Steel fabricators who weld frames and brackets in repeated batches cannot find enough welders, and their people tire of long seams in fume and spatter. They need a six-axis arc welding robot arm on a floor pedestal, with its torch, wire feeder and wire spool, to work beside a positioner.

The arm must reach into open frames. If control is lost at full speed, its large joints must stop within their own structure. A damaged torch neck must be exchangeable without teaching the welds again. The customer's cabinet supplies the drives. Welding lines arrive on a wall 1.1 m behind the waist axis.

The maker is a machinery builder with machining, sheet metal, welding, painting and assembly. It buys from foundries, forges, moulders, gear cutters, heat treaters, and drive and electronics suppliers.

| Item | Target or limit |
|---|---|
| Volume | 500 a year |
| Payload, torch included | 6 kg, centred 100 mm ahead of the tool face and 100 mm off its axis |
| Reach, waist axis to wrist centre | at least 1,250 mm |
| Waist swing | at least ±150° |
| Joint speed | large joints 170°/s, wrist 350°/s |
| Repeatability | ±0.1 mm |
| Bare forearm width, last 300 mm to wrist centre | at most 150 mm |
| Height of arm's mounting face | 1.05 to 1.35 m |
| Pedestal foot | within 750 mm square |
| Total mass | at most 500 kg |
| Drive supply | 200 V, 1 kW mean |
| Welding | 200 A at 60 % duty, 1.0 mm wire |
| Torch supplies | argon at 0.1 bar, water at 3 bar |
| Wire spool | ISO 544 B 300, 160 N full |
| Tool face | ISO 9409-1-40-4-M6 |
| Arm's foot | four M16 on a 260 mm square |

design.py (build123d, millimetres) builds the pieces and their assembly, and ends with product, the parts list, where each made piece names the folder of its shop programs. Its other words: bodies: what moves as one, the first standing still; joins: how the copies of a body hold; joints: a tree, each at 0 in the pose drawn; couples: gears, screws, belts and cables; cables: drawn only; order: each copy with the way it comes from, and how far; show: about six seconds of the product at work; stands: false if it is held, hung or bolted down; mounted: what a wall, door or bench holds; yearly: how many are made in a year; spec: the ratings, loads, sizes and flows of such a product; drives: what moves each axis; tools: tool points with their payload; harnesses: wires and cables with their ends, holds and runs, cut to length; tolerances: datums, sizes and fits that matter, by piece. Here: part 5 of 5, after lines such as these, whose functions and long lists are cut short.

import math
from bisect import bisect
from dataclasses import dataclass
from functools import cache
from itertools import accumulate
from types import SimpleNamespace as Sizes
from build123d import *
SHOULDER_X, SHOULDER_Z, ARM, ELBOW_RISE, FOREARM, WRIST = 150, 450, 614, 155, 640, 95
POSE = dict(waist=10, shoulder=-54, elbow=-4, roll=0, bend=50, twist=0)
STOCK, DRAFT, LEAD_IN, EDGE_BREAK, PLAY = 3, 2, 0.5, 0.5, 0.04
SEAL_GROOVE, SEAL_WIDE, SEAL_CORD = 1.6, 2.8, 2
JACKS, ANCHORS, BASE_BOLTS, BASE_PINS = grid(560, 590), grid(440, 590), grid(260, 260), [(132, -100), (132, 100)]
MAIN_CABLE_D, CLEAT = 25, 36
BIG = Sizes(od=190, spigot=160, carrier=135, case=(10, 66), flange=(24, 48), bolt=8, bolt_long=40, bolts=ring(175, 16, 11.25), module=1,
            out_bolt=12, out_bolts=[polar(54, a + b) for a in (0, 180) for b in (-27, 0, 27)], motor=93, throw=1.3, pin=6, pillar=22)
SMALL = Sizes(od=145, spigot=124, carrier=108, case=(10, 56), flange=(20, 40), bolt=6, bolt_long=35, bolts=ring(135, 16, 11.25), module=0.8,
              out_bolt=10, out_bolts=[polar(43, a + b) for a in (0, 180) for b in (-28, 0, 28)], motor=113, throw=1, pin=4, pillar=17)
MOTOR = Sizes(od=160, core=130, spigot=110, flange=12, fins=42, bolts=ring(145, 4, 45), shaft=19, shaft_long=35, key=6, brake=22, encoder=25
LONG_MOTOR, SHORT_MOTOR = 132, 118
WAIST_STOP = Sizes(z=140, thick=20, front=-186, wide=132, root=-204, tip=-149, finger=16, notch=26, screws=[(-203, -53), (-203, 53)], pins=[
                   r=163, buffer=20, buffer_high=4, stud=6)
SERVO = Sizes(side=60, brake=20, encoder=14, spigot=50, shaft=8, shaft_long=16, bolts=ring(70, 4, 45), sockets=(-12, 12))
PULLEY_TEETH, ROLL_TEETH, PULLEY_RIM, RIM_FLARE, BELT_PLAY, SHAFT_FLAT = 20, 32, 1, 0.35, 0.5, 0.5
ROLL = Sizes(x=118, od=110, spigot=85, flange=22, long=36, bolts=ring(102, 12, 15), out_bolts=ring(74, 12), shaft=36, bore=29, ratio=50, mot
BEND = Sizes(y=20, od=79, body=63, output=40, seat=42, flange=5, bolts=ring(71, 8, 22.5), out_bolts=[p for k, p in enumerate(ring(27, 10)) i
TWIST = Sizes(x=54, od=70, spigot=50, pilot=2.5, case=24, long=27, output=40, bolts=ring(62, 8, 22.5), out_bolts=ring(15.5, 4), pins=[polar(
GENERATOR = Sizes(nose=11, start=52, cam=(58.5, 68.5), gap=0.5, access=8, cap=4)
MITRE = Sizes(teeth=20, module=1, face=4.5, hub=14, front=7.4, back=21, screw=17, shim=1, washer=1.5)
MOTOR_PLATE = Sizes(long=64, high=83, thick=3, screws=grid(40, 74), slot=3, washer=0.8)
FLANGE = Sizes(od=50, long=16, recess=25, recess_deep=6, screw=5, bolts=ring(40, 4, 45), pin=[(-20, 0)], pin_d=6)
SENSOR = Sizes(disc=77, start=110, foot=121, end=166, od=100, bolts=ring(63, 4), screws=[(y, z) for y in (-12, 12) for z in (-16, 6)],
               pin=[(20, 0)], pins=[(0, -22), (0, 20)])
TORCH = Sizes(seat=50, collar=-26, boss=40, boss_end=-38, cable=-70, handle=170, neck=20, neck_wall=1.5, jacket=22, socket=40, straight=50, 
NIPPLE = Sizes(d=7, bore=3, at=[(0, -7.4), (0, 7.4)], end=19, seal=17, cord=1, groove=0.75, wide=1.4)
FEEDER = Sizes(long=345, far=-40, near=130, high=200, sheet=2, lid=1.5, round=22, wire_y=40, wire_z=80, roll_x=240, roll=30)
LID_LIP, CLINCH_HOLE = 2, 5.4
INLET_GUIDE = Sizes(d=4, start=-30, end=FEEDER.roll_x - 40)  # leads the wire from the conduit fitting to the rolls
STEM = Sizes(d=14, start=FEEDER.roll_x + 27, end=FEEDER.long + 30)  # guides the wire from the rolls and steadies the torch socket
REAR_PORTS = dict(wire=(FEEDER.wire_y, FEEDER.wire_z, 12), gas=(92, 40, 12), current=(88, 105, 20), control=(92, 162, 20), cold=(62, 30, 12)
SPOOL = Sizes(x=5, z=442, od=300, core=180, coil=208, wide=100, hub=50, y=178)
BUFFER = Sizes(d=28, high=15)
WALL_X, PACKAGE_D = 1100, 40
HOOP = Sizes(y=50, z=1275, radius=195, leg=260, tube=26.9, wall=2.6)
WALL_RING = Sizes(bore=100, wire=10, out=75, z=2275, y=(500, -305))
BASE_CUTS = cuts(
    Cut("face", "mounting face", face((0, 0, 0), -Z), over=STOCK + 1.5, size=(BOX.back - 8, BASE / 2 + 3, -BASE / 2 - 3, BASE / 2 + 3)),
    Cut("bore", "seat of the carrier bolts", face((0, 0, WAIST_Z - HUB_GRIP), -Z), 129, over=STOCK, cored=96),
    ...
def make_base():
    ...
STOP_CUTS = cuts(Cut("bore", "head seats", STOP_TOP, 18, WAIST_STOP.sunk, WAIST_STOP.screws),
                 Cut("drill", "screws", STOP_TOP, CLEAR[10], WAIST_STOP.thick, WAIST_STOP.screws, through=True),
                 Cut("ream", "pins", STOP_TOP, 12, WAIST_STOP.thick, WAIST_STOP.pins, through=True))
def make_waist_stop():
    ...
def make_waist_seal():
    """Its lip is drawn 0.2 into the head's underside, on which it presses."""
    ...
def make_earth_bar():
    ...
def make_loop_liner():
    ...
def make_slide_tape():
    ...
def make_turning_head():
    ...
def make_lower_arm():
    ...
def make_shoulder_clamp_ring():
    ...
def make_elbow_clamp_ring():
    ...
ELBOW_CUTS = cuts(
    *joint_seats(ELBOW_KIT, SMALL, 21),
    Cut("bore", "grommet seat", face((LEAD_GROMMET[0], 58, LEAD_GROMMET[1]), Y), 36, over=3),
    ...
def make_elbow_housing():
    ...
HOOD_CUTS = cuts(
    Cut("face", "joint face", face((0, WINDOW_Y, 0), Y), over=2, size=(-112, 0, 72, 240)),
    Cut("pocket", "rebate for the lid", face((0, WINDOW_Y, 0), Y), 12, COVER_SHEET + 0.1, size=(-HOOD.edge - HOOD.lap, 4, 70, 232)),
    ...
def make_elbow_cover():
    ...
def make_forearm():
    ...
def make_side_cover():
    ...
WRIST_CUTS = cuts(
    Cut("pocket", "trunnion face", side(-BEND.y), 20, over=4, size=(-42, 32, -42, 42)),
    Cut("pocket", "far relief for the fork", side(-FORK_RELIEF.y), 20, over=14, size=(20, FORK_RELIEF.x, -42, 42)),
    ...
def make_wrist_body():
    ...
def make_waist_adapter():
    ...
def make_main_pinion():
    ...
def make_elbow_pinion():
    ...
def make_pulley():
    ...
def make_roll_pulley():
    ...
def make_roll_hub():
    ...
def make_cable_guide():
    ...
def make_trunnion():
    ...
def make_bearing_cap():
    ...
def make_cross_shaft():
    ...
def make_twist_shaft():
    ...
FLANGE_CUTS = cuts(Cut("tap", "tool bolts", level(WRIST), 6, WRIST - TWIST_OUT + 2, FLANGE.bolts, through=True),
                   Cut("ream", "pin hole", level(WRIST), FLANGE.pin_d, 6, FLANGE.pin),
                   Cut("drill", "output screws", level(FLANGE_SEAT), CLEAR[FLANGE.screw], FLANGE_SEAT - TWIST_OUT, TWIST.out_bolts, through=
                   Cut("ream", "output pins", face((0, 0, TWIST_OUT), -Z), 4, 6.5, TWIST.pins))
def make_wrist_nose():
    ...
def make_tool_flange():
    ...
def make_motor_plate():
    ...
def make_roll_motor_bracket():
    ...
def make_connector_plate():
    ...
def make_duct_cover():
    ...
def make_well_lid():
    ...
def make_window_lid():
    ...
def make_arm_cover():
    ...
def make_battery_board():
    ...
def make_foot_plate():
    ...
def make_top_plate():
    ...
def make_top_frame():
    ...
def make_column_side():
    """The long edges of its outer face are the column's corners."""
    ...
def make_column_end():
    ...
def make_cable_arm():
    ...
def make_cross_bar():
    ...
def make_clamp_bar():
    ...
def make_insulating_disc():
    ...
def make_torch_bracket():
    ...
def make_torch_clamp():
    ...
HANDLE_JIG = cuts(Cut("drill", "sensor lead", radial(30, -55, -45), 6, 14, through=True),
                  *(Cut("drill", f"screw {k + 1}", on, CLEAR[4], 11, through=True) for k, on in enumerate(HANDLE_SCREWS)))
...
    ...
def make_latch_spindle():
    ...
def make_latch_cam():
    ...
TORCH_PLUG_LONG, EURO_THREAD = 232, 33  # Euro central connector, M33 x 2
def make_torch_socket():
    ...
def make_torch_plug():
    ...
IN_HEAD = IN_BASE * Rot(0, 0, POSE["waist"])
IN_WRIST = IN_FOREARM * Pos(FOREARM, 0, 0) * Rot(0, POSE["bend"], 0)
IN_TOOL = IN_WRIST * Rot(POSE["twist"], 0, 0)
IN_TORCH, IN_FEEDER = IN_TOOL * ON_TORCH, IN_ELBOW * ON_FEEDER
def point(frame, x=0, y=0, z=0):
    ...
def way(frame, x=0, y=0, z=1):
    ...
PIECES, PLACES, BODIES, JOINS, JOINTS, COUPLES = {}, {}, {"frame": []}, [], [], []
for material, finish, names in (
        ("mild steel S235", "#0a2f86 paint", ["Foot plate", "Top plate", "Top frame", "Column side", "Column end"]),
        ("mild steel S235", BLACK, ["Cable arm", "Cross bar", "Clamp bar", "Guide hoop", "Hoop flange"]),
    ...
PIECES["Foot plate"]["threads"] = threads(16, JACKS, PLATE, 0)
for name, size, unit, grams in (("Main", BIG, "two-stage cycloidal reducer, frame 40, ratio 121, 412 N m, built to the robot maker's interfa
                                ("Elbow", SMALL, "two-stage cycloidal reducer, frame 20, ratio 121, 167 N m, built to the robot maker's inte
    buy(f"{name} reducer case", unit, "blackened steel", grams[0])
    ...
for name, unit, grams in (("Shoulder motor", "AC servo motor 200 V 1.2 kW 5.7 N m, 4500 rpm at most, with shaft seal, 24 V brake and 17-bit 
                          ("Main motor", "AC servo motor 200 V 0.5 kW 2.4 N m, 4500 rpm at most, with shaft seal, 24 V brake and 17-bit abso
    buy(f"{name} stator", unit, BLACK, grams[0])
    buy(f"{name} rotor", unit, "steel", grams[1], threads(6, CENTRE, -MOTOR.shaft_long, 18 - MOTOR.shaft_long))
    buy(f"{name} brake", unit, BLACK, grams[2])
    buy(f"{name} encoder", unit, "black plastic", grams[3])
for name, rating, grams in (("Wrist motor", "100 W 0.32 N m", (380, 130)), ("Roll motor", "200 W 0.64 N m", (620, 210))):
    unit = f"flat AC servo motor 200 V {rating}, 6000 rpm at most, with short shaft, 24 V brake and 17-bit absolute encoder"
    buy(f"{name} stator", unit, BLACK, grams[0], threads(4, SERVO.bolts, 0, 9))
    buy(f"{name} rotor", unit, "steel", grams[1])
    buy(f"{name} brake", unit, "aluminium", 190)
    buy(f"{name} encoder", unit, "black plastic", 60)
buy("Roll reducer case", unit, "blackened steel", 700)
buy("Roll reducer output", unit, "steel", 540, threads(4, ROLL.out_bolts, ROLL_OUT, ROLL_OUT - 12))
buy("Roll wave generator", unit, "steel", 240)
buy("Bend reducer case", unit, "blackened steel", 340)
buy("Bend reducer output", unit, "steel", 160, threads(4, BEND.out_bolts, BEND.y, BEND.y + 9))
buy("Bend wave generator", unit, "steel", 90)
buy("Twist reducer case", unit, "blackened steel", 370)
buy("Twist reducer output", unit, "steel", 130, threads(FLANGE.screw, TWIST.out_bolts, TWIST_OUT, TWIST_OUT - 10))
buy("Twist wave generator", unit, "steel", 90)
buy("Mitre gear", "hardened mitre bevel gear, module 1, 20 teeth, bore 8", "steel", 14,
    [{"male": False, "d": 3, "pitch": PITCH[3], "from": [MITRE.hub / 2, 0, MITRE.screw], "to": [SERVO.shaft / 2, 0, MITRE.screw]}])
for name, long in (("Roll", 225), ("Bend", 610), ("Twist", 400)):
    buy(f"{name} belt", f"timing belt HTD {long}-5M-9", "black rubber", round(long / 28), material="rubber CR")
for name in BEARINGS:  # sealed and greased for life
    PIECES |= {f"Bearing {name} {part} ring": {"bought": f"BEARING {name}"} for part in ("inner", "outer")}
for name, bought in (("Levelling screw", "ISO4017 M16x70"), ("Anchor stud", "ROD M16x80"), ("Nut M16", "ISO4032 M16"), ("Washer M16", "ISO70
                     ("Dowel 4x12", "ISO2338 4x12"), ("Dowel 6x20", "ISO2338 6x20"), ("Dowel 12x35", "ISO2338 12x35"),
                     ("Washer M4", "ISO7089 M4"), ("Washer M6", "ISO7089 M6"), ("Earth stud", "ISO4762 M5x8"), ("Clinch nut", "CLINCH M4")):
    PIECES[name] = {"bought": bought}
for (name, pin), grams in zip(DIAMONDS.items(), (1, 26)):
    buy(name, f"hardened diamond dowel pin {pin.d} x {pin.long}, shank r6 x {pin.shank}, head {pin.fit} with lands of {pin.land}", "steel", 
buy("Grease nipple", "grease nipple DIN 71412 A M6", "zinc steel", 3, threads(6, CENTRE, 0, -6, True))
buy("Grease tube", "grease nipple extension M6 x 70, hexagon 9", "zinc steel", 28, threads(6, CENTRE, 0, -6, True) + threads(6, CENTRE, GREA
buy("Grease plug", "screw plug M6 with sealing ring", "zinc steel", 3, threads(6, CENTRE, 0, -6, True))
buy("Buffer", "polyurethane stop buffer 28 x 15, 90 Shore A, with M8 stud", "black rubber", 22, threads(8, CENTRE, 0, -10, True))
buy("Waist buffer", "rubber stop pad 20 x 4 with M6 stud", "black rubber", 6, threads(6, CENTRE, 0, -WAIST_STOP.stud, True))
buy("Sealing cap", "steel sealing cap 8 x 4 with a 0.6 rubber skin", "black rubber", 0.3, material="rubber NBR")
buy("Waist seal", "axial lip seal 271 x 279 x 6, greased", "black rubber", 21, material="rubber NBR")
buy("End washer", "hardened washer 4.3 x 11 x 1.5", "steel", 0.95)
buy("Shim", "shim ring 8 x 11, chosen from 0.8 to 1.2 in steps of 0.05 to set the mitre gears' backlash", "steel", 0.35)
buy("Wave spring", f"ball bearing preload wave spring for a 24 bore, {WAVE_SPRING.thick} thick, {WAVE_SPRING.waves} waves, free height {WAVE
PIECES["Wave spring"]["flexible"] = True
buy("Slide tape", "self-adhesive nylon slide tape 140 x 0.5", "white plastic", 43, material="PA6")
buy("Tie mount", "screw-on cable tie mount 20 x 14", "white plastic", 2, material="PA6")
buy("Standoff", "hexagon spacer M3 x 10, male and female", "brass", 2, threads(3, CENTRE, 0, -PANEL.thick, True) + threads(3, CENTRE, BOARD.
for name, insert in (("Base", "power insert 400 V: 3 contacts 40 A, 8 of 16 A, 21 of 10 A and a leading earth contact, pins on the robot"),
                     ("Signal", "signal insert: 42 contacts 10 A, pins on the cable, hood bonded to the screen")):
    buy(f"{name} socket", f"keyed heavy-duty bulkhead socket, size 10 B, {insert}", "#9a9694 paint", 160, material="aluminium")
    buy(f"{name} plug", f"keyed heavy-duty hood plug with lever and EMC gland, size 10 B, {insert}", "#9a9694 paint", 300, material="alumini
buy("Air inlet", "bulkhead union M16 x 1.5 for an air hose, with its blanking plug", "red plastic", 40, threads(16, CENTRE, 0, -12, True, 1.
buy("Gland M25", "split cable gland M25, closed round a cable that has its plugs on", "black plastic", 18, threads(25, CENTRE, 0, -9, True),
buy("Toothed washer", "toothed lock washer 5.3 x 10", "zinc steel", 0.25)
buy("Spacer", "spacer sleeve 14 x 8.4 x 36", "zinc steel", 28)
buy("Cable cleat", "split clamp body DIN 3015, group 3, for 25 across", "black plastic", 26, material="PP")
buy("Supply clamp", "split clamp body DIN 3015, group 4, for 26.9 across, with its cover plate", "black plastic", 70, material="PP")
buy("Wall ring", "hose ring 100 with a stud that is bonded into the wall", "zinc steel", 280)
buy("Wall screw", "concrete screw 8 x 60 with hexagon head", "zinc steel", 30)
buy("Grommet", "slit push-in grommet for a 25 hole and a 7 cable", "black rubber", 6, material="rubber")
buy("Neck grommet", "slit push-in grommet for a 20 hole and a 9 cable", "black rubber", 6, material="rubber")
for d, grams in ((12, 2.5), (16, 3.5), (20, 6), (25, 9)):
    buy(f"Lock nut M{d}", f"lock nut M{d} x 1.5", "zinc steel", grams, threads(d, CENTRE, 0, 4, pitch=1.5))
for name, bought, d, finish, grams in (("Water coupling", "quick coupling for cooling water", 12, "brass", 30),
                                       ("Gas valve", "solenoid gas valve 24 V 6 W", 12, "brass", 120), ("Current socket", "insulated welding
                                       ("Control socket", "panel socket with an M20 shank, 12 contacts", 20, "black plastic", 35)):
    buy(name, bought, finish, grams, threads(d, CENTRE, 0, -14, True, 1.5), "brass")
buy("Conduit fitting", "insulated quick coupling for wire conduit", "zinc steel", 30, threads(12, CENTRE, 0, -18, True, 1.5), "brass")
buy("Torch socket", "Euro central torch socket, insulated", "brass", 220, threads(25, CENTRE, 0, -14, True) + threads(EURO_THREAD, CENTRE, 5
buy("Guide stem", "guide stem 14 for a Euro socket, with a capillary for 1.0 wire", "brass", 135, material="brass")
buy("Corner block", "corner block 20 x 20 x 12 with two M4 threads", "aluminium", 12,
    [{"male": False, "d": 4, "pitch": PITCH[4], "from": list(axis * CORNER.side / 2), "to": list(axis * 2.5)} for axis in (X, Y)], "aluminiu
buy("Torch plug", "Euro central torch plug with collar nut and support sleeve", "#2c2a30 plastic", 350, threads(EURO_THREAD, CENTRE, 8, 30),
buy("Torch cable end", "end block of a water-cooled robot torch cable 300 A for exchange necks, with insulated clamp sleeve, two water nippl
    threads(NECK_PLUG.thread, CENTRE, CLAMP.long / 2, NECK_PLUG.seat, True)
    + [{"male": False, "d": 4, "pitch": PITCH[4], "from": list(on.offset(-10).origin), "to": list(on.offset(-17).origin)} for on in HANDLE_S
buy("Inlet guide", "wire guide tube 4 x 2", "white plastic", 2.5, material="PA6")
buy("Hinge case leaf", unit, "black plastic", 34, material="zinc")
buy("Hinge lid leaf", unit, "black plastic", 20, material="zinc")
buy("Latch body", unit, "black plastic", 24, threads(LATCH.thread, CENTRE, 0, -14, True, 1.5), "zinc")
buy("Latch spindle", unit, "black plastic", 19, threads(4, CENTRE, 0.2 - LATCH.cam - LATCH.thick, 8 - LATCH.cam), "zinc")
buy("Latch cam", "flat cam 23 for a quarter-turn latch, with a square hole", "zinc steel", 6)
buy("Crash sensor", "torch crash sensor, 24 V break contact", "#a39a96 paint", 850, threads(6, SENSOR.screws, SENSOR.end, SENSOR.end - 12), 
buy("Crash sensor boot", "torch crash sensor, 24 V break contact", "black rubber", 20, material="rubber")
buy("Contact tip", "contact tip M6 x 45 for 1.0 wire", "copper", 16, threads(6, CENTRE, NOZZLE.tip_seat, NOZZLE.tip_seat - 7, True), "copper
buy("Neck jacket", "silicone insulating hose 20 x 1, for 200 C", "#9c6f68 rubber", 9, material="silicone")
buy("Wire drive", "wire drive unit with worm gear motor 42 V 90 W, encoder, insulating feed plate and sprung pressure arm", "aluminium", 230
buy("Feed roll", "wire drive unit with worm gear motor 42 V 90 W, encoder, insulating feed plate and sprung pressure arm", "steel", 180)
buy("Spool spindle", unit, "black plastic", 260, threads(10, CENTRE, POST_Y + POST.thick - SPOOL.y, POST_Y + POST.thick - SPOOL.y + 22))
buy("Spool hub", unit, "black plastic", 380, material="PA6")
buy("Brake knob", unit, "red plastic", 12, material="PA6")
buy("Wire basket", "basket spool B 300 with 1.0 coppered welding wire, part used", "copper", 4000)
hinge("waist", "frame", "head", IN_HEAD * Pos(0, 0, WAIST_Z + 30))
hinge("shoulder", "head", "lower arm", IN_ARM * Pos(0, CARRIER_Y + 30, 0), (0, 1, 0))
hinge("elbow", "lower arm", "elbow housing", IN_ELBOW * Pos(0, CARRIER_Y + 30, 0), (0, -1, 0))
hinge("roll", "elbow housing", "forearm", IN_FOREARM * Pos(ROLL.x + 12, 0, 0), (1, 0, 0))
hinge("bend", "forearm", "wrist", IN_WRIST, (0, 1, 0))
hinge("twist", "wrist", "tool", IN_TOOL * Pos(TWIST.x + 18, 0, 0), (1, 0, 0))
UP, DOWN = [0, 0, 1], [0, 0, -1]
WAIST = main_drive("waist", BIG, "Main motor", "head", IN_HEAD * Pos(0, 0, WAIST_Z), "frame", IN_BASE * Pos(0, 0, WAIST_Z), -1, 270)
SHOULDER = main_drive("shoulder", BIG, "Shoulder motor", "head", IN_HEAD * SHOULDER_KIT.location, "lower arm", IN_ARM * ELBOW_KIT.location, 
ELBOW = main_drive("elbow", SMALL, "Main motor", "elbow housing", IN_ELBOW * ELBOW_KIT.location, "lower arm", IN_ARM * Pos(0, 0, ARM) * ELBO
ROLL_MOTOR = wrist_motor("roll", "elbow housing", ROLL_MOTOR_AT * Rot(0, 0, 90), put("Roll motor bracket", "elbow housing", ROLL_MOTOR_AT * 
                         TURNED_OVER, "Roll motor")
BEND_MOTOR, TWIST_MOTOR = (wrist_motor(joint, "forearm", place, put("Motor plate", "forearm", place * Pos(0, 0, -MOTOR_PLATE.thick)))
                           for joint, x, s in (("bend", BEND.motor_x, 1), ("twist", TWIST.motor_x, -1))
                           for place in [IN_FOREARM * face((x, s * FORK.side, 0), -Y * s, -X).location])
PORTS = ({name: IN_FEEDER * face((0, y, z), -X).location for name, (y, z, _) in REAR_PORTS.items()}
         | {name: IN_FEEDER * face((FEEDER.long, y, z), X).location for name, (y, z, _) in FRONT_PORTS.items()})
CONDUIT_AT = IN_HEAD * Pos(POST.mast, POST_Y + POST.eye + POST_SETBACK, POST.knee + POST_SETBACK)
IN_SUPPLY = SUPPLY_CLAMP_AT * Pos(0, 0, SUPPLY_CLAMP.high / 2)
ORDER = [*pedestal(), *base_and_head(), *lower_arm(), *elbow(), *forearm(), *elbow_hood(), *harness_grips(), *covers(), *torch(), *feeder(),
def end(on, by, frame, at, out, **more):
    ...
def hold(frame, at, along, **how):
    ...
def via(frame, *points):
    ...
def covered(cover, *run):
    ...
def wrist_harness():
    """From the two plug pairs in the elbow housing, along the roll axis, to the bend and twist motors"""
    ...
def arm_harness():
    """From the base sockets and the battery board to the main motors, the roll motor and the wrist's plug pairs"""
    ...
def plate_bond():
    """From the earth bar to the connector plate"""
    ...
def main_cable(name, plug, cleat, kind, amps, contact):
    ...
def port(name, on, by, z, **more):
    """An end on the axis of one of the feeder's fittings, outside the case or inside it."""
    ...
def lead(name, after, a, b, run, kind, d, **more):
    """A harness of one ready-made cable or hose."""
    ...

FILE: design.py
def feeder_wiring():
    """Inside the feeder"""
    x, y, z = FEEDER.long - 17, FEEDER.wire_y, FEEDER.wire_z
    ends = {"control": port("control", "Control socket-1", "solder", -14, pitch=2, row=way(IN_FEEDER)),
            "drive": end("Wire drive-1", "Mini-Fit 2x3", IN_FEEDER, (FEEDER.roll_x - 165, y - 42, z + 22), (-1, 0, 0), row=way(IN_FEEDER)),
            "valve": end("Gas valve-1", "lead", IN_FEEDER, (10, REAR_PORTS["gas"][0], REAR_PORTS["gas"][1] + 6), (0.6, 0, 0.8)),
            "torch": end("Torch socket-1", "lead", IN_FEEDER, (x + 6, y - 3.5, z + 12), (0, 0, 1))}
    nets = (("FEED+", "drive.1", 20, "red", 3), ("FEED-", "drive.2", 20, "black", 3), ("ENC_5V", "drive.3", 24, "pink", 0.05), ("ENC_0V", "drive.4", 24, "blue", 0.05),
            ("ENC_A", "drive.5", 24, "white", 0.02), ("ENC_B", "drive.6", 24, "yellow", 0.02),
            ("GAS+", "valve.1", 24, "orange", 0.25), ("GAS-", "valve.2", 24, "grey", 0.25), ("CRASH1", "torch.1", 24, "brown", 0.05), ("CRASH2", "torch.2", 24, "violet", 0.05))
    control = {"name": "Feeder", "after": "Wire drive-1", "ends": ends, "holds": {"fork": hold(IN_FEEDER, (50, 80, 158), (0.8, -0.6, 0))},
               "runs": [["control", 40, "fork"], ["fork", 115, "drive"], ["fork", 125, "valve"], covered("sleeve", "fork", 350, *via(IN_FEEDER, (270, 64, 168)), "torch")],
               "wires": [[net, f"control.{pin}", to, f"AWG{size} {colour}", amps] for pin, (net, to, size, colour, amps) in enumerate(nets, 1)]}
    return [control,
            lead("Current link", "Wire drive-1", port("current", "Current socket-1", "screw", -14, amps=400, mm2=70), end("Torch socket-1", "screw", IN_FEEDER, (x, y + 7.5, z + 10), (0, 0.6, 0.8), amps=400, mm2=70),
                 [352, *via(IN_FEEDER, (250, 88, 138))], "1x70 silicone welding cable", 16, amps=WELD_AMPS),
            lead("Gas link", "Wire drive-1", port("gas", "Gas valve-1", "fitting", -14), end("Torch socket-1", "fitting", IN_FEEDER, (x - 4, y, z - 12.5), (0, 0, -1)),
                 [360, *via(IN_FEEDER, (270, 88, 46))], "PU hose 6x4", 6),
            lead("Cold water link", "Wire drive-1", port("cold", "Water coupling-3", "fitting", -14), port("flow", "Water coupling-1", "fitting", -14), [322], "PU hose 6x4", 6),
            lead("Warm water link", "Lock nut M12-6", port("warm", "Water coupling-4", "fitting", -14), port("back", "Water coupling-2", "fitting", -14),
                 [322, *via(IN_FEEDER, (180, 42, 28), (280, 39, 28))], "PU hose 6x4 red", 6)]


def torch_leads():
    """Both cooling hoses of the torch plug, and the crash sensor's lead, which goes on inside the torch cable."""
    frame = IN_FEEDER * Pos(FEEDER.long, FEEDER.wire_y, FEEDER.wire_z)
    return [lead("Water flow", "Torch plug-1", port("flow", "Water coupling-1", "fitting", 40), end("Torch plug-1", "mould", frame, (61, 0, -21), (0, 0, -1)),
                 [400, *via(frame, (119, 32, -60), (154, 30, -100), (141, 26, -157), (83, 20, -172), (45, 14, -125))], "PU hose 6x4", 6),
            lead("Water return", "Torch plug-1", port("back", "Water coupling-2", "fitting", 40), end("Torch plug-1", "mould", frame, (80, 16.8, -16.8), (0.85, 0.37, -0.37)),
                 [500, *via(frame, (107, -12, -125), (161, -6, -150), (208, 14, -110), (208, 44, -40), (160, 54, 5))], "PU hose 6x4 red", 6),
            lead("Crash sensor lead", "@torch", end("Crash sensor-1", "M8 3", IN_TOOL, (150, -SENSOR.od / 2 * 0.6, SENSOR.od / 2 * 0.8), (0, -0.6, 0.8), fitted_in_place=True),
                 end("Torch cable end-1", "lead", IN_TORCH * HANDLE_JIG["sensor lead"].on.location, (0, 0, -18), (0, 0, 1)), [125], "2x0.25 cable", 4, amps=0.05)]


def supply_lines():
    """Current, control, gas and cooling water from the welding supply, clamped on the tail of the feeder's bracket, so that no pull reaches the fittings."""
    lines = (("current", "Current socket-1", "screw", 60, "1x70 silicone welding cable", 16, {"amps": WELD_AMPS}), ("control", "Control socket-1", "mould", 56, "12x0.5 grey screened cable", 9, {"amps": 3}),
             ("gas", "Gas valve-1", "fitting", 50, "PU hose 8x5 blue", 8, {}), ("cold", "Water coupling-3", "fitting", 40, "PU hose 6x4 black", 6, {}),
             ("warm", "Water coupling-4", "fitting", 40, "PU hose 6x4 black", 6, {}))
    ends = {name: port(name, on, by, z, **({"amps": 400, "mm2": 70} if name == "current" else {})) for name, on, by, z, *_ in lines}
    return {"name": "Supply lines", "ends": ends | {"supply": {"by": "open", "body": "elbow housing", "at": SUPPLY_END, "out": way(IN_FEEDER, 1, 0, 0)}},
            "holds": {"tail": hold(IN_SUPPLY, (0, 0, 0), (1, 0, 0), by="Supply clamp-1")},
            "runs": [["current", 143, "tail"], ["control", 165, "tail"], ["gas", 175, "tail"], ["cold", 185, "tail"], ["warm", 185, "tail"], covered("tape", "tail", 80, "supply")],
            "cables": [{"kind": kind, "d": d, "from": name, "to": "supply", **more} for name, *_, kind, d, more in lines]}


WELD_AMPS, SUPPLY_END = 155, point(IN_SUPPLY, -80)
HARNESSES = [arm_harness(), plate_bond(), wrist_harness(), *feeder_wiring(), *torch_leads(), supply_lines(),
             main_cable("Power cable", "Base plug-1", "Cable cleat-1", "31x1.5 black screened cable with earth core", 7.1, 16),
             main_cable("Signal cable", "Signal plug-1", "Cable cleat-2", "30x0.5 twisted-pair screened cable", 0.15, 10)]
CABLES = [
    # The torch cable: a Bowden guide for the wire, with current, gas, water and the crash sensor's pair in one jacket
    {"d": 33, "finish": "#2c2a30 rubber", "through": [
        ["elbow housing", point(PORTS["torch"], z=TORCH_PLUG_LONG), way(PORTS["torch"])],
        ["forearm", point(IN_WRIST, -445, 15, 215), way(IN_WRIST, 0.45, -0.08, 0.9)],
        ["forearm", point(IN_WRIST, -250, 0, 320), way(IN_WRIST, 1, 0, -0.12)],
        ["tool", point(IN_TORCH, z=-TORCH.handle), way(IN_TORCH)],
        ["tool", point(IN_TORCH, z=TORCH.cable), way(IN_TORCH)]]},
    # Its steel liner goes on through the neck to the contact tip
    {"d": 4, "finish": "steel", "through": [["tool", point(frame, z=z), way(frame)] for frame, z in (
        (IN_TORCH, TORCH.cable), (IN_TORCH, NECK_KNEE), (IN_TORCH * ON_NOZZLE, -TORCH.tail), (IN_TORCH * ON_NOZZLE, NOZZLE.tip_seat - 7))]},
    # The welding wire where it lies open: off the spool, and through the feed rolls
    {"d": 1, "finish": "copper", "through": [
        ["head", point(IN_HEAD, SPOOL.x + 100, SPOOL.y + SPOOL.wide / 2, SPOOL.z - 31), way(IN_HEAD, 0.3, 0, 1)], ["head", point(CONDUIT_AT, z=-18), way(CONDUIT_AT)]]},
    {"d": 1, "finish": "copper", "through": [["elbow housing", point(PORTS["wire"], z=-x), way(PORTS["torch"])] for x in (0, STEM.start)]},
    # The wire conduit
    {"d": 11, "finish": "#d8cfc0 plastic", "through": [
        ["head", point(CONDUIT_AT, z=34), way(CONDUIT_AT)],
        ["head", point(IN_HEAD, 14, 215, 700), way(IN_HEAD, -1, 0, 0)],
        ["head", point(IN_HEAD, -292, 215, 452), way(IN_HEAD, -0.4, 0, -0.9)],
        ["head", point(IN_HEAD, -520, 170, 112), way(IN_HEAD, -1, -0.4, 0)],
        ["elbow housing", point(IN_FEEDER, -190, 8, 98), way(IN_FEEDER, 1, 0, 0)],
        ["elbow housing", point(PORTS["wire"], z=34), way(PORTS["wire"], z=-1)]]},
    # The supply lines go on as one wrapped package, through the hoop, round the loop and over both rings, down to the welding supply.
    # The loop gives the 1.4 m that the farthest weld draws, and takes them back by its weight
    {"d": PACKAGE_D, "finish": "#2c2a30 rubber", "through": [
        ["elbow housing", SUPPLY_END, way(IN_FEEDER, -1, 0, 0)],
        ["frame", [798, 80, HOOP.z], [0.05, 0, -1]],
        ["frame", [930, 160, 360], [0.05, 0.15, -1]],
        ["frame", [860, 300, 80], [-0.35, 1, 0]],
        ["frame", [850, 460, 320], [0.2, 0.25, 1]],
        ["frame", [WALL_X - 60, 590, 1200], [0, 0, 1]],
        ["frame", [WALL_X - 70, 630, 2080], [0, 0, 1]],
        *(["frame", [WALL_X - WALL_RING.out, y, WALL_RING.z - (WALL_RING.bore - PACKAGE_D) / 2 - sag], [0, -1, 0]] for y, sag in ((WALL_RING.y[0], 0), (100, 40), (WALL_RING.y[1], 0))),
        ["frame", [WALL_X - 30, -400, 2080], [0, 0.2, -1]],
        ["frame", [WALL_X - 30, -100, HOOP.z], [0, 0.12, -1]],
        ["frame", [WALL_X - 30, -75, 440], [0, 0, -1]]]}]


def copies(name, piece):
    return [place * piece for place in PLACES[name]]


if __name__ == "__main__":
    assembly = Compound(children=[
        *copies("Foot plate", make_foot_plate()),  # Foot plate
        *copies("Top plate", make_top_plate()),  # Top plate
        *copies("Top frame", make_top_frame()),  # Top frame
        *copies("Column side", make_column_side()),  # Column side
        *copies("Column end", make_column_end()),  # Column end
        *copies("Cable arm", make_cable_arm()),  # Cable arm
        *copies("Cross bar", make_cross_bar()),  # Cross bar
        *copies("Clamp bar", make_clamp_bar()),  # Clamp bar
        *copies("Guide hoop", make_guide_hoop()),  # Guide hoop
        *copies("Hoop flange", make_hoop_flange()),  # Hoop flange
        *copies("Spool post", make_spool_post()),  # Spool post
        *copies("Base", make_base()),  # Base
        *copies("Waist stop", make_waist_stop()),  # Waist stop
        *copies("Earth bar", make_earth_bar()),  # Earth bar
        *copies("Turning head", make_turning_head()),  # Turning head
        *copies("Lower arm", make_lower_arm()),  # Lower arm
        *copies("Elbow housing", make_elbow_housing()),  # Elbow housing
        *copies("Elbow cover", make_elbow_cover()),  # Elbow cover
        *copies("Forearm", make_forearm()),  # Forearm
        *copies("Side cover", make_side_cover()),  # Side cover
        *copies("Wrist body", make_wrist_body()),  # Wrist body
        *copies("Roll hub", make_roll_hub()),  # Roll hub
        *copies("Wrist nose", make_wrist_nose()),  # Wrist nose
        *copies("Waist adapter", make_waist_adapter()),  # Waist adapter
        *copies("Pulley", make_pulley()),  # Pulley
        *copies("Roll pulley", make_roll_pulley()),  # Roll pulley
        *copies("Bearing cap", make_bearing_cap()),  # Bearing cap
        *copies("Torch bracket", make_torch_bracket()),  # Torch bracket
        *copies("Torch clamp", make_torch_clamp()),  # Torch clamp
        *copies("Connector plate", make_connector_plate()),  # Connector plate
        *copies("Duct cover", make_duct_cover()),  # Duct cover
        *copies("Well lid", make_well_lid()),  # Well lid
        *copies("Arm cover", make_arm_cover()),  # Arm cover
        *copies("Window lid", make_window_lid()),  # Window lid
        *copies("Motor plate", make_motor_plate()),  # Motor plate
        *copies("Roll motor bracket", make_roll_motor_bracket()),  # Roll motor bracket
        *copies("Feeder bracket", make_feeder_bracket()),  # Feeder bracket
        *copies("Feeder case", make_feeder_case()),  # Feeder case
        *copies("Feeder lid", make_feeder_lid()),  # Feeder lid
        *copies("Main pinion", make_main_pinion()),  # Main pinion
        *copies("Elbow pinion", make_elbow_pinion()),  # Elbow pinion
        *copies("Trunnion", make_trunnion()),  # Trunnion
        *copies("Cross shaft", make_cross_shaft()),  # Cross shaft
        *copies("Twist shaft", make_twist_shaft()),  # Twist shaft
        *copies("Tool flange", make_tool_flange()),  # Tool flange
        *copies("Shoulder clamp ring", make_shoulder_clamp_ring()),  # Shoulder clamp ring
        *copies("Elbow clamp ring", make_elbow_clamp_ring()),  # Elbow clamp ring
        *copies("Cable guide", make_cable_guide()),  # Cable guide
        *copies("Loop liner", make_loop_liner()),  # Loop liner
        *copies("Torch handle", make_torch_handle()),  # Torch handle
        *copies("Neck sleeve", make_neck_sleeve()),  # Neck sleeve
        *copies("Insulating disc", make_insulating_disc()),  # Insulating disc
        *copies("Nozzle insulator", make_nozzle_insulator()),  # Nozzle insulator
        *copies("Torch body", make_torch_body()),  # Torch body
        *copies("Tip holder", make_tip_holder()),  # Tip holder
        *copies("Torch neck", make_torch_neck()),  # Torch neck
        *copies("Guide tube", make_guide_tube()),  # Guide tube
        *copies("Water tube", make_water_tube()),  # Water tube
        *copies("Water jacket", make_water_jacket()),  # Water jacket
        *copies("Neck head", make_neck_head()),  # Neck head
        *copies("Gas nozzle", make_gas_nozzle()),  # Gas nozzle
        *copies("Battery board", make_battery_board()),  # Battery board
        *copies("Main reducer case", make_reducer_case(BIG)),  # Main reducer case
        *copies("Main reducer carrier", make_reducer_carrier(BIG)),  # Main reducer carrier
        *copies("Main reducer crank", make_reducer_crank(BIG)),  # Main reducer crank
        *copies("Main reducer front disc", make_reducer_disc(BIG)),  # Main reducer front disc
        *copies("Main reducer rear disc", make_reducer_disc(BIG)),  # Main reducer rear disc
        *copies("Main reducer lip seal", make_reducer_seal(BIG)),  # Main reducer lip seal
        *copies("Elbow reducer case", make_reducer_case(SMALL)),  # Elbow reducer case
        *copies("Elbow reducer carrier", make_reducer_carrier(SMALL)),  # Elbow reducer carrier
        *copies("Elbow reducer crank", make_reducer_crank(SMALL)),  # Elbow reducer crank
        *copies("Elbow reducer front disc", make_reducer_disc(SMALL)),  # Elbow reducer front disc
        *copies("Elbow reducer rear disc", make_reducer_disc(SMALL)),  # Elbow reducer rear disc
        *copies("Elbow reducer lip seal", make_reducer_seal(SMALL)),  # Elbow reducer lip seal
        *copies("Shoulder motor stator", make_motor_stator(LONG_MOTOR)),  # Shoulder motor stator
        *copies("Shoulder motor rotor", make_motor_rotor(LONG_MOTOR)),  # Shoulder motor rotor
        *copies("Shoulder motor brake", make_motor_brake()),  # Shoulder motor brake
        *copies("Shoulder motor encoder", make_motor_encoder()),  # Shoulder motor encoder
        *copies("Main motor stator", make_motor_stator(SHORT_MOTOR)),  # Main motor stator
        *copies("Main motor rotor", make_motor_rotor(SHORT_MOTOR)),  # Main motor rotor
        *copies("Main motor brake", make_motor_brake()),  # Main motor brake
        *copies("Main motor encoder", make_motor_encoder()),  # Main motor encoder
        *copies("Wrist motor stator", make_servo_stator("Wrist motor")),  # Wrist motor stator
        *copies("Wrist motor rotor", make_servo_rotor("Wrist motor")),  # Wrist motor rotor
        *copies("Wrist motor brake", make_servo_brake("Wrist motor")),  # Wrist motor brake
        *copies("Wrist motor encoder", make_servo_encoder("Wrist motor")),  # Wrist motor encoder
        *copies("Roll motor stator", make_servo_stator("Roll motor")),  # Roll motor stator
        *copies("Roll motor rotor", make_servo_rotor("Roll motor")),  # Roll motor rotor
        *copies("Roll motor brake", make_servo_brake("Roll motor")),  # Roll motor brake
        *copies("Roll motor encoder", make_servo_encoder("Roll motor")),  # Roll motor encoder
        *copies("Roll reducer case", make_roll_reducer_case()),  # Roll reducer case
        *copies("Roll reducer output", make_roll_reducer_output()),  # Roll reducer output
        *copies("Roll wave generator", make_roll_wave_generator()),  # Roll wave generator
        *copies("Bend reducer case", make_bend_reducer_case()),  # Bend reducer case
        *copies("Bend reducer output", make_bend_reducer_output()),  # Bend reducer output
        *copies("Bend wave generator", make_bend_wave_generator()),  # Bend wave generator
        *copies("Twist reducer case", make_twist_reducer_case()),  # Twist reducer case
        *copies("Twist reducer output", make_twist_reducer_output()),  # Twist reducer output
        *copies("Twist wave generator", make_twist_wave_generator()),  # Twist wave generator
        *copies("Mitre gear", make_mitre_gear()),  # Mitre gear
        *copies("Roll belt", make_belt(ROLL.centres, ROLL_TEETH)),  # Roll belt

        *copies("Bend belt", make_belt(FOREARM - BEND.motor_x, PULLEY_TEETH)),  # Bend belt
        *copies("Twist belt", make_belt(FOREARM - TWIST.motor_x, PULLEY_TEETH)),  # Twist belt
        *copies("Bearing 698 inner ring", make_bearing_ring("698", outer=False)),  # Bearing 698 inner ring
        *copies("Bearing 698 outer ring", make_bearing_ring("698", outer=True)),  # Bearing 698 outer ring
        *copies("Bearing 628 inner ring", make_bearing_ring("628", outer=False)),  # Bearing 628 inner ring
        *copies("Bearing 628 outer ring", make_bearing_ring("628", outer=True)),  # Bearing 628 outer ring
        *copies("Bearing 6805 inner ring", make_bearing_ring("6805", outer=False)),  # Bearing 6805 inner ring
        *copies("Bearing 6805 outer ring", make_bearing_ring("6805", outer=True)),  # Bearing 6805 outer ring
        *copies("Levelling screw", hex_part(24, 10, (16, 0), start=-70)),  # Levelling screw
        *copies("Anchor stud", stepped(-80, (16, 0))),  # Anchor stud
        *copies("Nut M16", hex_part(24, 14.8, bore=16)),  # Nut M16
        *copies("Washer M16", stepped(0, (30, 3), bore=17)),  # Washer M16
        *copies("Dowel", stepped(0, (FLANGE.pin_d, 16))),  # Dowel
        *copies("Dowel 4x12", stepped(0, (4, 12))),  # Dowel 4x12
        *copies("Dowel 6x20", stepped(0, (6, 20))),  # Dowel 6x20
        *copies("Dowel 12x35", stepped(0, (12, 35))),  # Dowel 12x35
        *copies("Diamond dowel 4x12", make_diamond_dowel("Diamond dowel 4x12")),  # Diamond dowel 4x12
        *copies("Diamond dowel 12x35", make_diamond_dowel("Diamond dowel 12x35")),  # Diamond dowel 12x35
        *copies("End washer", stepped(0, (11, MITRE.washer), bore=4.3)),  # End washer
        *copies("Sealing cap", stepped(0, (GENERATOR.access + 0.2, GENERATOR.cap))),  # Sealing cap
        *copies("Washer M4", stepped(0, (9, MOTOR_PLATE.washer), bore=4.3)),  # Washer M4
        *copies("Washer M6", stepped(0, (12, 1.6), bore=6.4)),  # Washer M6
        *copies("Earth stud", make_screw(5, 8)),  # Earth stud
        *copies("Clinch nut", stepped(-0.9, (CLINCH_HOLE, 0), (7.9, 2), bore=4)),  # Clinch nut
        *copies("Grease nipple", hex_part(7, 3, (6, 0), (4.5, 6), (6.5, 10), start=-6)),  # Grease nipple
        *copies("Grease tube", make_grease_tube()),  # Grease tube
        *copies("Grease plug", hex_part(10, 3, (6, 0), start=-6)),  # Grease plug
        *copies("Buffer", stepped(-10, (8, 0), (BUFFER.d, BUFFER.high))),  # Buffer
        *copies("Waist buffer", stepped(-WAIST_STOP.stud, (6, 0), (WAIST_STOP.buffer, WAIST_STOP.buffer_high))),  # Waist buffer
        *copies("Waist seal", make_waist_seal()),  # Waist seal
        *copies("Shim", stepped(0, (11, MITRE.shim), bore=SERVO.shaft + 0.05)),  # Shim
        *copies("Wave spring", make_wave_spring()),  # Wave spring
        *copies("Slide tape", make_slide_tape()),  # Slide tape
        *copies("Tie mount", make_tie_mount()),  # Tie mount
        *copies("Standoff", make_standoff()),  # Standoff
        *copies("Base socket", make_base_socket(1)),  # Base socket
        *copies("Base plug", make_base_plug(1)),  # Base plug
        *copies("Signal socket", make_base_socket(-1)),  # Signal socket
        *copies("Signal plug", make_base_plug(-1)),  # Signal plug
        *copies("Air inlet", make_bulkhead(16, 24, 12)),  # Air inlet
        *copies("Gland M25", make_gland(25, 13)),  # Gland M25
        *copies("Toothed washer", stepped(0, (10, 0.6), bore=5.3)),  # Toothed washer
        *copies("Spacer", stepped(0, (14, CLEAT), bore=8.4)),  # Spacer
        *copies("Cable cleat", make_cable_cleat()),  # Cable cleat
        *copies("Supply clamp", make_supply_clamp()),  # Supply clamp
        *copies("Wall ring", make_wall_ring()),  # Wall ring
        *copies("Wall screw", hex_part(13, 6, (8, 0), start=-60)),  # Wall screw
        *copies("Grommet", make_grommet(25, 6.6)),  # Grommet
        *copies("Neck grommet", make_grommet(20, 8.8)),  # Neck grommet
        *copies("Lock nut M12", hex_part(15, 4, bore=12)),  # Lock nut M12
        *copies("Lock nut M16", hex_part(19, 4, bore=16)),  # Lock nut M16
        *copies("Lock nut M20", hex_part(24, 4, bore=20)),  # Lock nut M20
        *copies("Lock nut M25", hex_part(30, 4, bore=25)),  # Lock nut M25
        *copies("Water coupling", make_bulkhead(12, 40, bore=5)),  # Water coupling
        *copies("Gas valve", make_gas_valve()),  # Gas valve
        *copies("Current socket", make_bulkhead(20, 60)),  # Current socket
        *copies("Control socket", make_bulkhead(20, 56)),  # Control socket
        *copies("Conduit fitting", make_bulkhead(12, 34, 18, 4)),  # Conduit fitting
        *copies("Torch socket", make_torch_socket()),  # Torch socket
        *copies("Guide stem", stepped(STEM.start, (STEM.d, STEM.end), bore=2)),  # Guide stem
        *copies("Corner block", make_corner_block()),  # Corner block
        *copies("Inlet guide", stepped(INLET_GUIDE.start, (INLET_GUIDE.d + PLAY, INLET_GUIDE.end), bore=2)),  # Inlet guide
        *copies("Hinge case leaf", make_hinge_leaf(-1)),  # Hinge case leaf
        *copies("Hinge lid leaf", make_hinge_leaf(1)),  # Hinge lid leaf
        *copies("Latch body", make_latch_body()),  # Latch body
        *copies("Latch spindle", make_latch_spindle()),  # Latch spindle
        *copies("Latch cam", make_latch_cam()),  # Latch cam
        *copies("Torch plug", make_torch_plug()),  # Torch plug
        *copies("Torch cable end", make_torch_cable_end()),  # Torch cable end
        *copies("Crash sensor", make_crash_sensor()),  # Crash sensor
        *copies("Crash sensor boot", stepped(122, (SENSOR.od - 2, 138), bore=SENSOR.od - 8)),  # Crash sensor boot
        *copies("Contact tip", stepped(NOZZLE.tip_seat - 7, (6, NOZZLE.tip_seat), (8, 94), (6, 100), bore=1.2)),  # Contact tip
        *copies("Neck jacket", make_neck_jacket()),  # Neck jacket
        *copies("Wire drive", make_wire_drive()),  # Wire drive
        *copies("Feed roll", make_feed_roll()),  # Feed roll
        *copies("Spool spindle", make_spool_spindle()),  # Spool spindle
        *copies("Spool hub", make_spool_hub()),  # Spool hub
        *copies("Brake knob", make_brake_knob()),  # Brake knob
        *copies("Wire basket", make_wire_basket()),  # Wire basket
        *copies("O-ring 160", make_o_ring(BIG.spigot - 2 * SEAL_GROOVE, SEAL_CORD)),  # O-ring 160
        *copies("O-ring 110", make_o_ring(MOTOR.spigot - 2 * SEAL_GROOVE, SEAL_CORD)),  # O-ring 110
        *copies("O-ring 124", make_o_ring(SMALL.spigot - 2 * SEAL_GROOVE, SEAL_CORD)),  # O-ring 124
        *copies("O-ring 24", make_o_ring(PLUG_GROOVE[0], SEAL_CORD)),  # O-ring 24
        *copies("O-ring 7", make_o_ring(NIPPLE.d - 2 * NIPPLE.groove, NIPPLE.cord)),  # O-ring 7
        *copies("Button screw M4x8", make_button_screw(4, 8)),  # Button screw M4x8
        *copies("Button screw M4x10", make_button_screw(4, 10)),  # Button screw M4x10
        *copies("Button screw M4x16", make_button_screw(4, 16)),  # Button screw M4x16
        *copies("Button screw M5x8", make_button_screw(5, 8)),  # Button screw M5x8
        *copies("Screw M3x6", make_screw(3, 6)),  # Screw M3x6
        *copies("Screw M3x35", make_screw(3, 35)),  # Screw M3x35
        *copies("Screw M4x8", make_screw(4, 8)),  # Screw M4x8
        *copies("Screw M4x10", make_screw(4, 10)),  # Screw M4x10
        *copies("Screw M4x12", make_screw(4, 12)),  # Screw M4x12
        *copies("Screw M4x16", make_screw(4, 16)),  # Screw M4x16
        *copies("Screw M4x25", make_screw(4, 25)),  # Screw M4x25
        *copies("Screw M4x30", make_screw(4, 30)),  # Screw M4x30
        *copies("Screw M5x12", make_screw(5, 12)),  # Screw M5x12
        *copies("Screw M5x20", make_screw(5, 20)),  # Screw M5x20
        *copies("Screw M6x10", make_screw(6, 10)),  # Screw M6x10
        *copies("Screw M6x14", make_screw(6, 14)),  # Screw M6x14
        *copies("Screw M6x16", make_screw(6, 16)),  # Screw M6x16
        *copies("Screw M6x20", make_screw(6, 20)),  # Screw M6x20
        *copies("Screw M6x25", make_screw(6, 25)),  # Screw M6x25
        *copies("Screw M6x30", make_screw(6, 30)),  # Screw M6x30
        *copies("Screw M6x35", make_screw(6, 35)),  # Screw M6x35
        *copies("Screw M6x55", make_screw(6, 55)),  # Screw M6x55
        *copies("Screw M6x70", make_screw(6, 70)),  # Screw M6x70
        *copies("Screw M6x90", make_screw(6, 90)),  # Screw M6x90
        *copies("Screw M8x25", make_screw(8, 25)),  # Screw M8x25
        *copies("Screw M8x35", make_screw(8, 35)),  # Screw M8x35
        *copies("Screw M8x40", make_screw(8, 40)),  # Screw M8x40
        *copies("Screw M8x55", make_screw(8, 55)),  # Screw M8x55
        *copies("Screw M10x25", make_screw(10, 25)),  # Screw M10x25
        *copies("Screw M10x45", make_screw(10, 45)),  # Screw M10x45
        *copies("Screw M12x25", make_screw(12, 25)),  # Screw M12x25
        *copies("Screw M12x40", make_screw(12, 40)),  # Screw M12x40
        *copies("Screw M12x45", make_screw(12, 45)),  # Screw M12x45
        *copies("Screw M16x40", make_screw(16, 40)),  # Screw M16x40
        *copies("Set screw M3x3", make_set_screw(3, 3)),  # Set screw M3x3
        *copies("Set screw M3x4", make_set_screw(3, 4)),  # Set screw M3x4
        *copies("Set screw M3x8", make_set_screw(3, 8)),  # Set screw M3x8
        *copies("Set screw M6x6", make_set_screw(6, 6)),  # Set screw M6x6
    ])


def drive(joint, motor, rated, peak, speed, **more):
    return {"joint": joint, "by": [motor.stator[0], motor.rotor[0]], "rated": rated, "peak": peak, "speed": speed, "brake": True, **more}


def pose(seconds, **angles):
    return {"move": {name.replace("_", " "): angle - POSE.get(name, 0) for name, angle in angles.items()}, "seconds": seconds}


def dowel_holes(seat, position=0.02):
    """A pair that is reamed in one set-up on the mill, and checked on the measuring machine."""
    return {"general": "ISO 2768-mK", "features": [{"at": point(place), "d": seat.d, "size": "H7", "position": position} for place in seat.places(-seat.depth / 2)]}


SEAM = [(-24, 66, -1, -28, -59, 11), (-13, 62, -11, -14, -63, 4), (0, 61, -14, 0, -65, 0), (13, 62, -11, 14, -63, -4), (24, 66, -1, 28, -59, -11)]

product = {
    "name": "Six-axis arc welding robot on a pedestal",
    "yearly": 500,
    "pieces": PIECES,
    "bodies": BODIES,
    "joins": JOINS,
    "joints": JOINTS,
    "couples": COUPLES,
    # Motor torque x ratio x 0.8 (cycloidal) or 0.7 (strain wave), and no more than the reducer's rating
    # The seals of the hollow roll unit drag 0.55 N m, which comes off first: (0.64 x 32 / 20 - 0.55) x 50 x 0.8 = 19
    "drives": [drive("waist", WAIST, 230, 690, 220), drive("shoulder", SHOULDER, 412, 1029, 200), drive("elbow", ELBOW, 167, 412, 220),
               drive("roll", ROLL_MOTOR, 17.9, 53, 410), drive("bend", BEND_MOTOR, 17.9, 43, 410), drive("twist", TWIST_MOTOR, 11, 23, 610, **{"with": "bend"}),
               {"joint": "wire feed", "by": ["Wire drive-1", "Feed roll-1"], "rated": 2, "peak": 5, "speed": 1400}],
    # Torch and crash sensor take up nearly half of the payload
    "tools": [{"on": "Tool flange-1", "at": point(IN_TOOL, WRIST), "payload_kg": 6}],
    # Hood and waist stop have two round dowels each, which share the buffer's blow
    "tolerances": {"Elbow housing": dowel_holes(ELBOW_CUTS["hood pins"]), "Elbow cover": dowel_holes(HOOD_CUTS["pin holes"]),
                   "Tool flange": dowel_holes(FLANGE_CUTS["output pins"]), "Wrist body": dowel_holes(WRIST_CUTS["output pins"]),
                   "Base": dowel_holes(BASE_CUTS["stop pins"]), "Waist stop": dowel_holes(STOP_CUTS["pins"])},
    "harnesses": HARNESSES,
    "cables": CABLES,
    "order": ORDER,
    "show": [pose(1.6, **dict(zip(POSE, SEAM[0]))),
             *(pose(0.75, **dict(zip(POSE, angles)), wire_feed=630 * k, spool=-90 * k) | {"steady": True} for k, angles in enumerate(SEAM[1:], 1)),
             pose(1.6, **POSE)],
    "stands": False,
    # The studs go on 125 deep into the floor, bonded; they are cut off at its face
    "mounted": [f"Anchor stud-{k + 1}" for k in range(len(ANCHORS))] + [copy for copy in BODIES["frame"] if copy.startswith(("Hoop flange", "Wall screw", "Wall ring"))],
    # 130 kg of arm; the pedestal (235 kg) and the welding gear (20 kg) are estimates. Loads: the payload and a full spool
    "spec": {"grams": 385000, "volts": 200, "watts": 1000, "mates": [["Tool flange-1", "PCD 40"], ["Base-1", "holes 260"]],
             "loads": [{"on": "Tool flange-1", "newtons": 60, "way": DOWN}, {"on": "Spool hub-1", "newtons": 160, "way": DOWN}],
             "flows": [{"of": "argon", "bar": 0.1, "in": point(IN_TORCH, z=-66), "out": point(IN_TORCH * ON_NOZZLE, 6, 0, 97), "bore": 2},
                       {"of": "water", "bar": 3, **{mouth: point(IN_TORCH, *at, -66) for mouth, at in zip(("in", "out"), NIPPLE.at)}, "bore": 2.5}]},
}
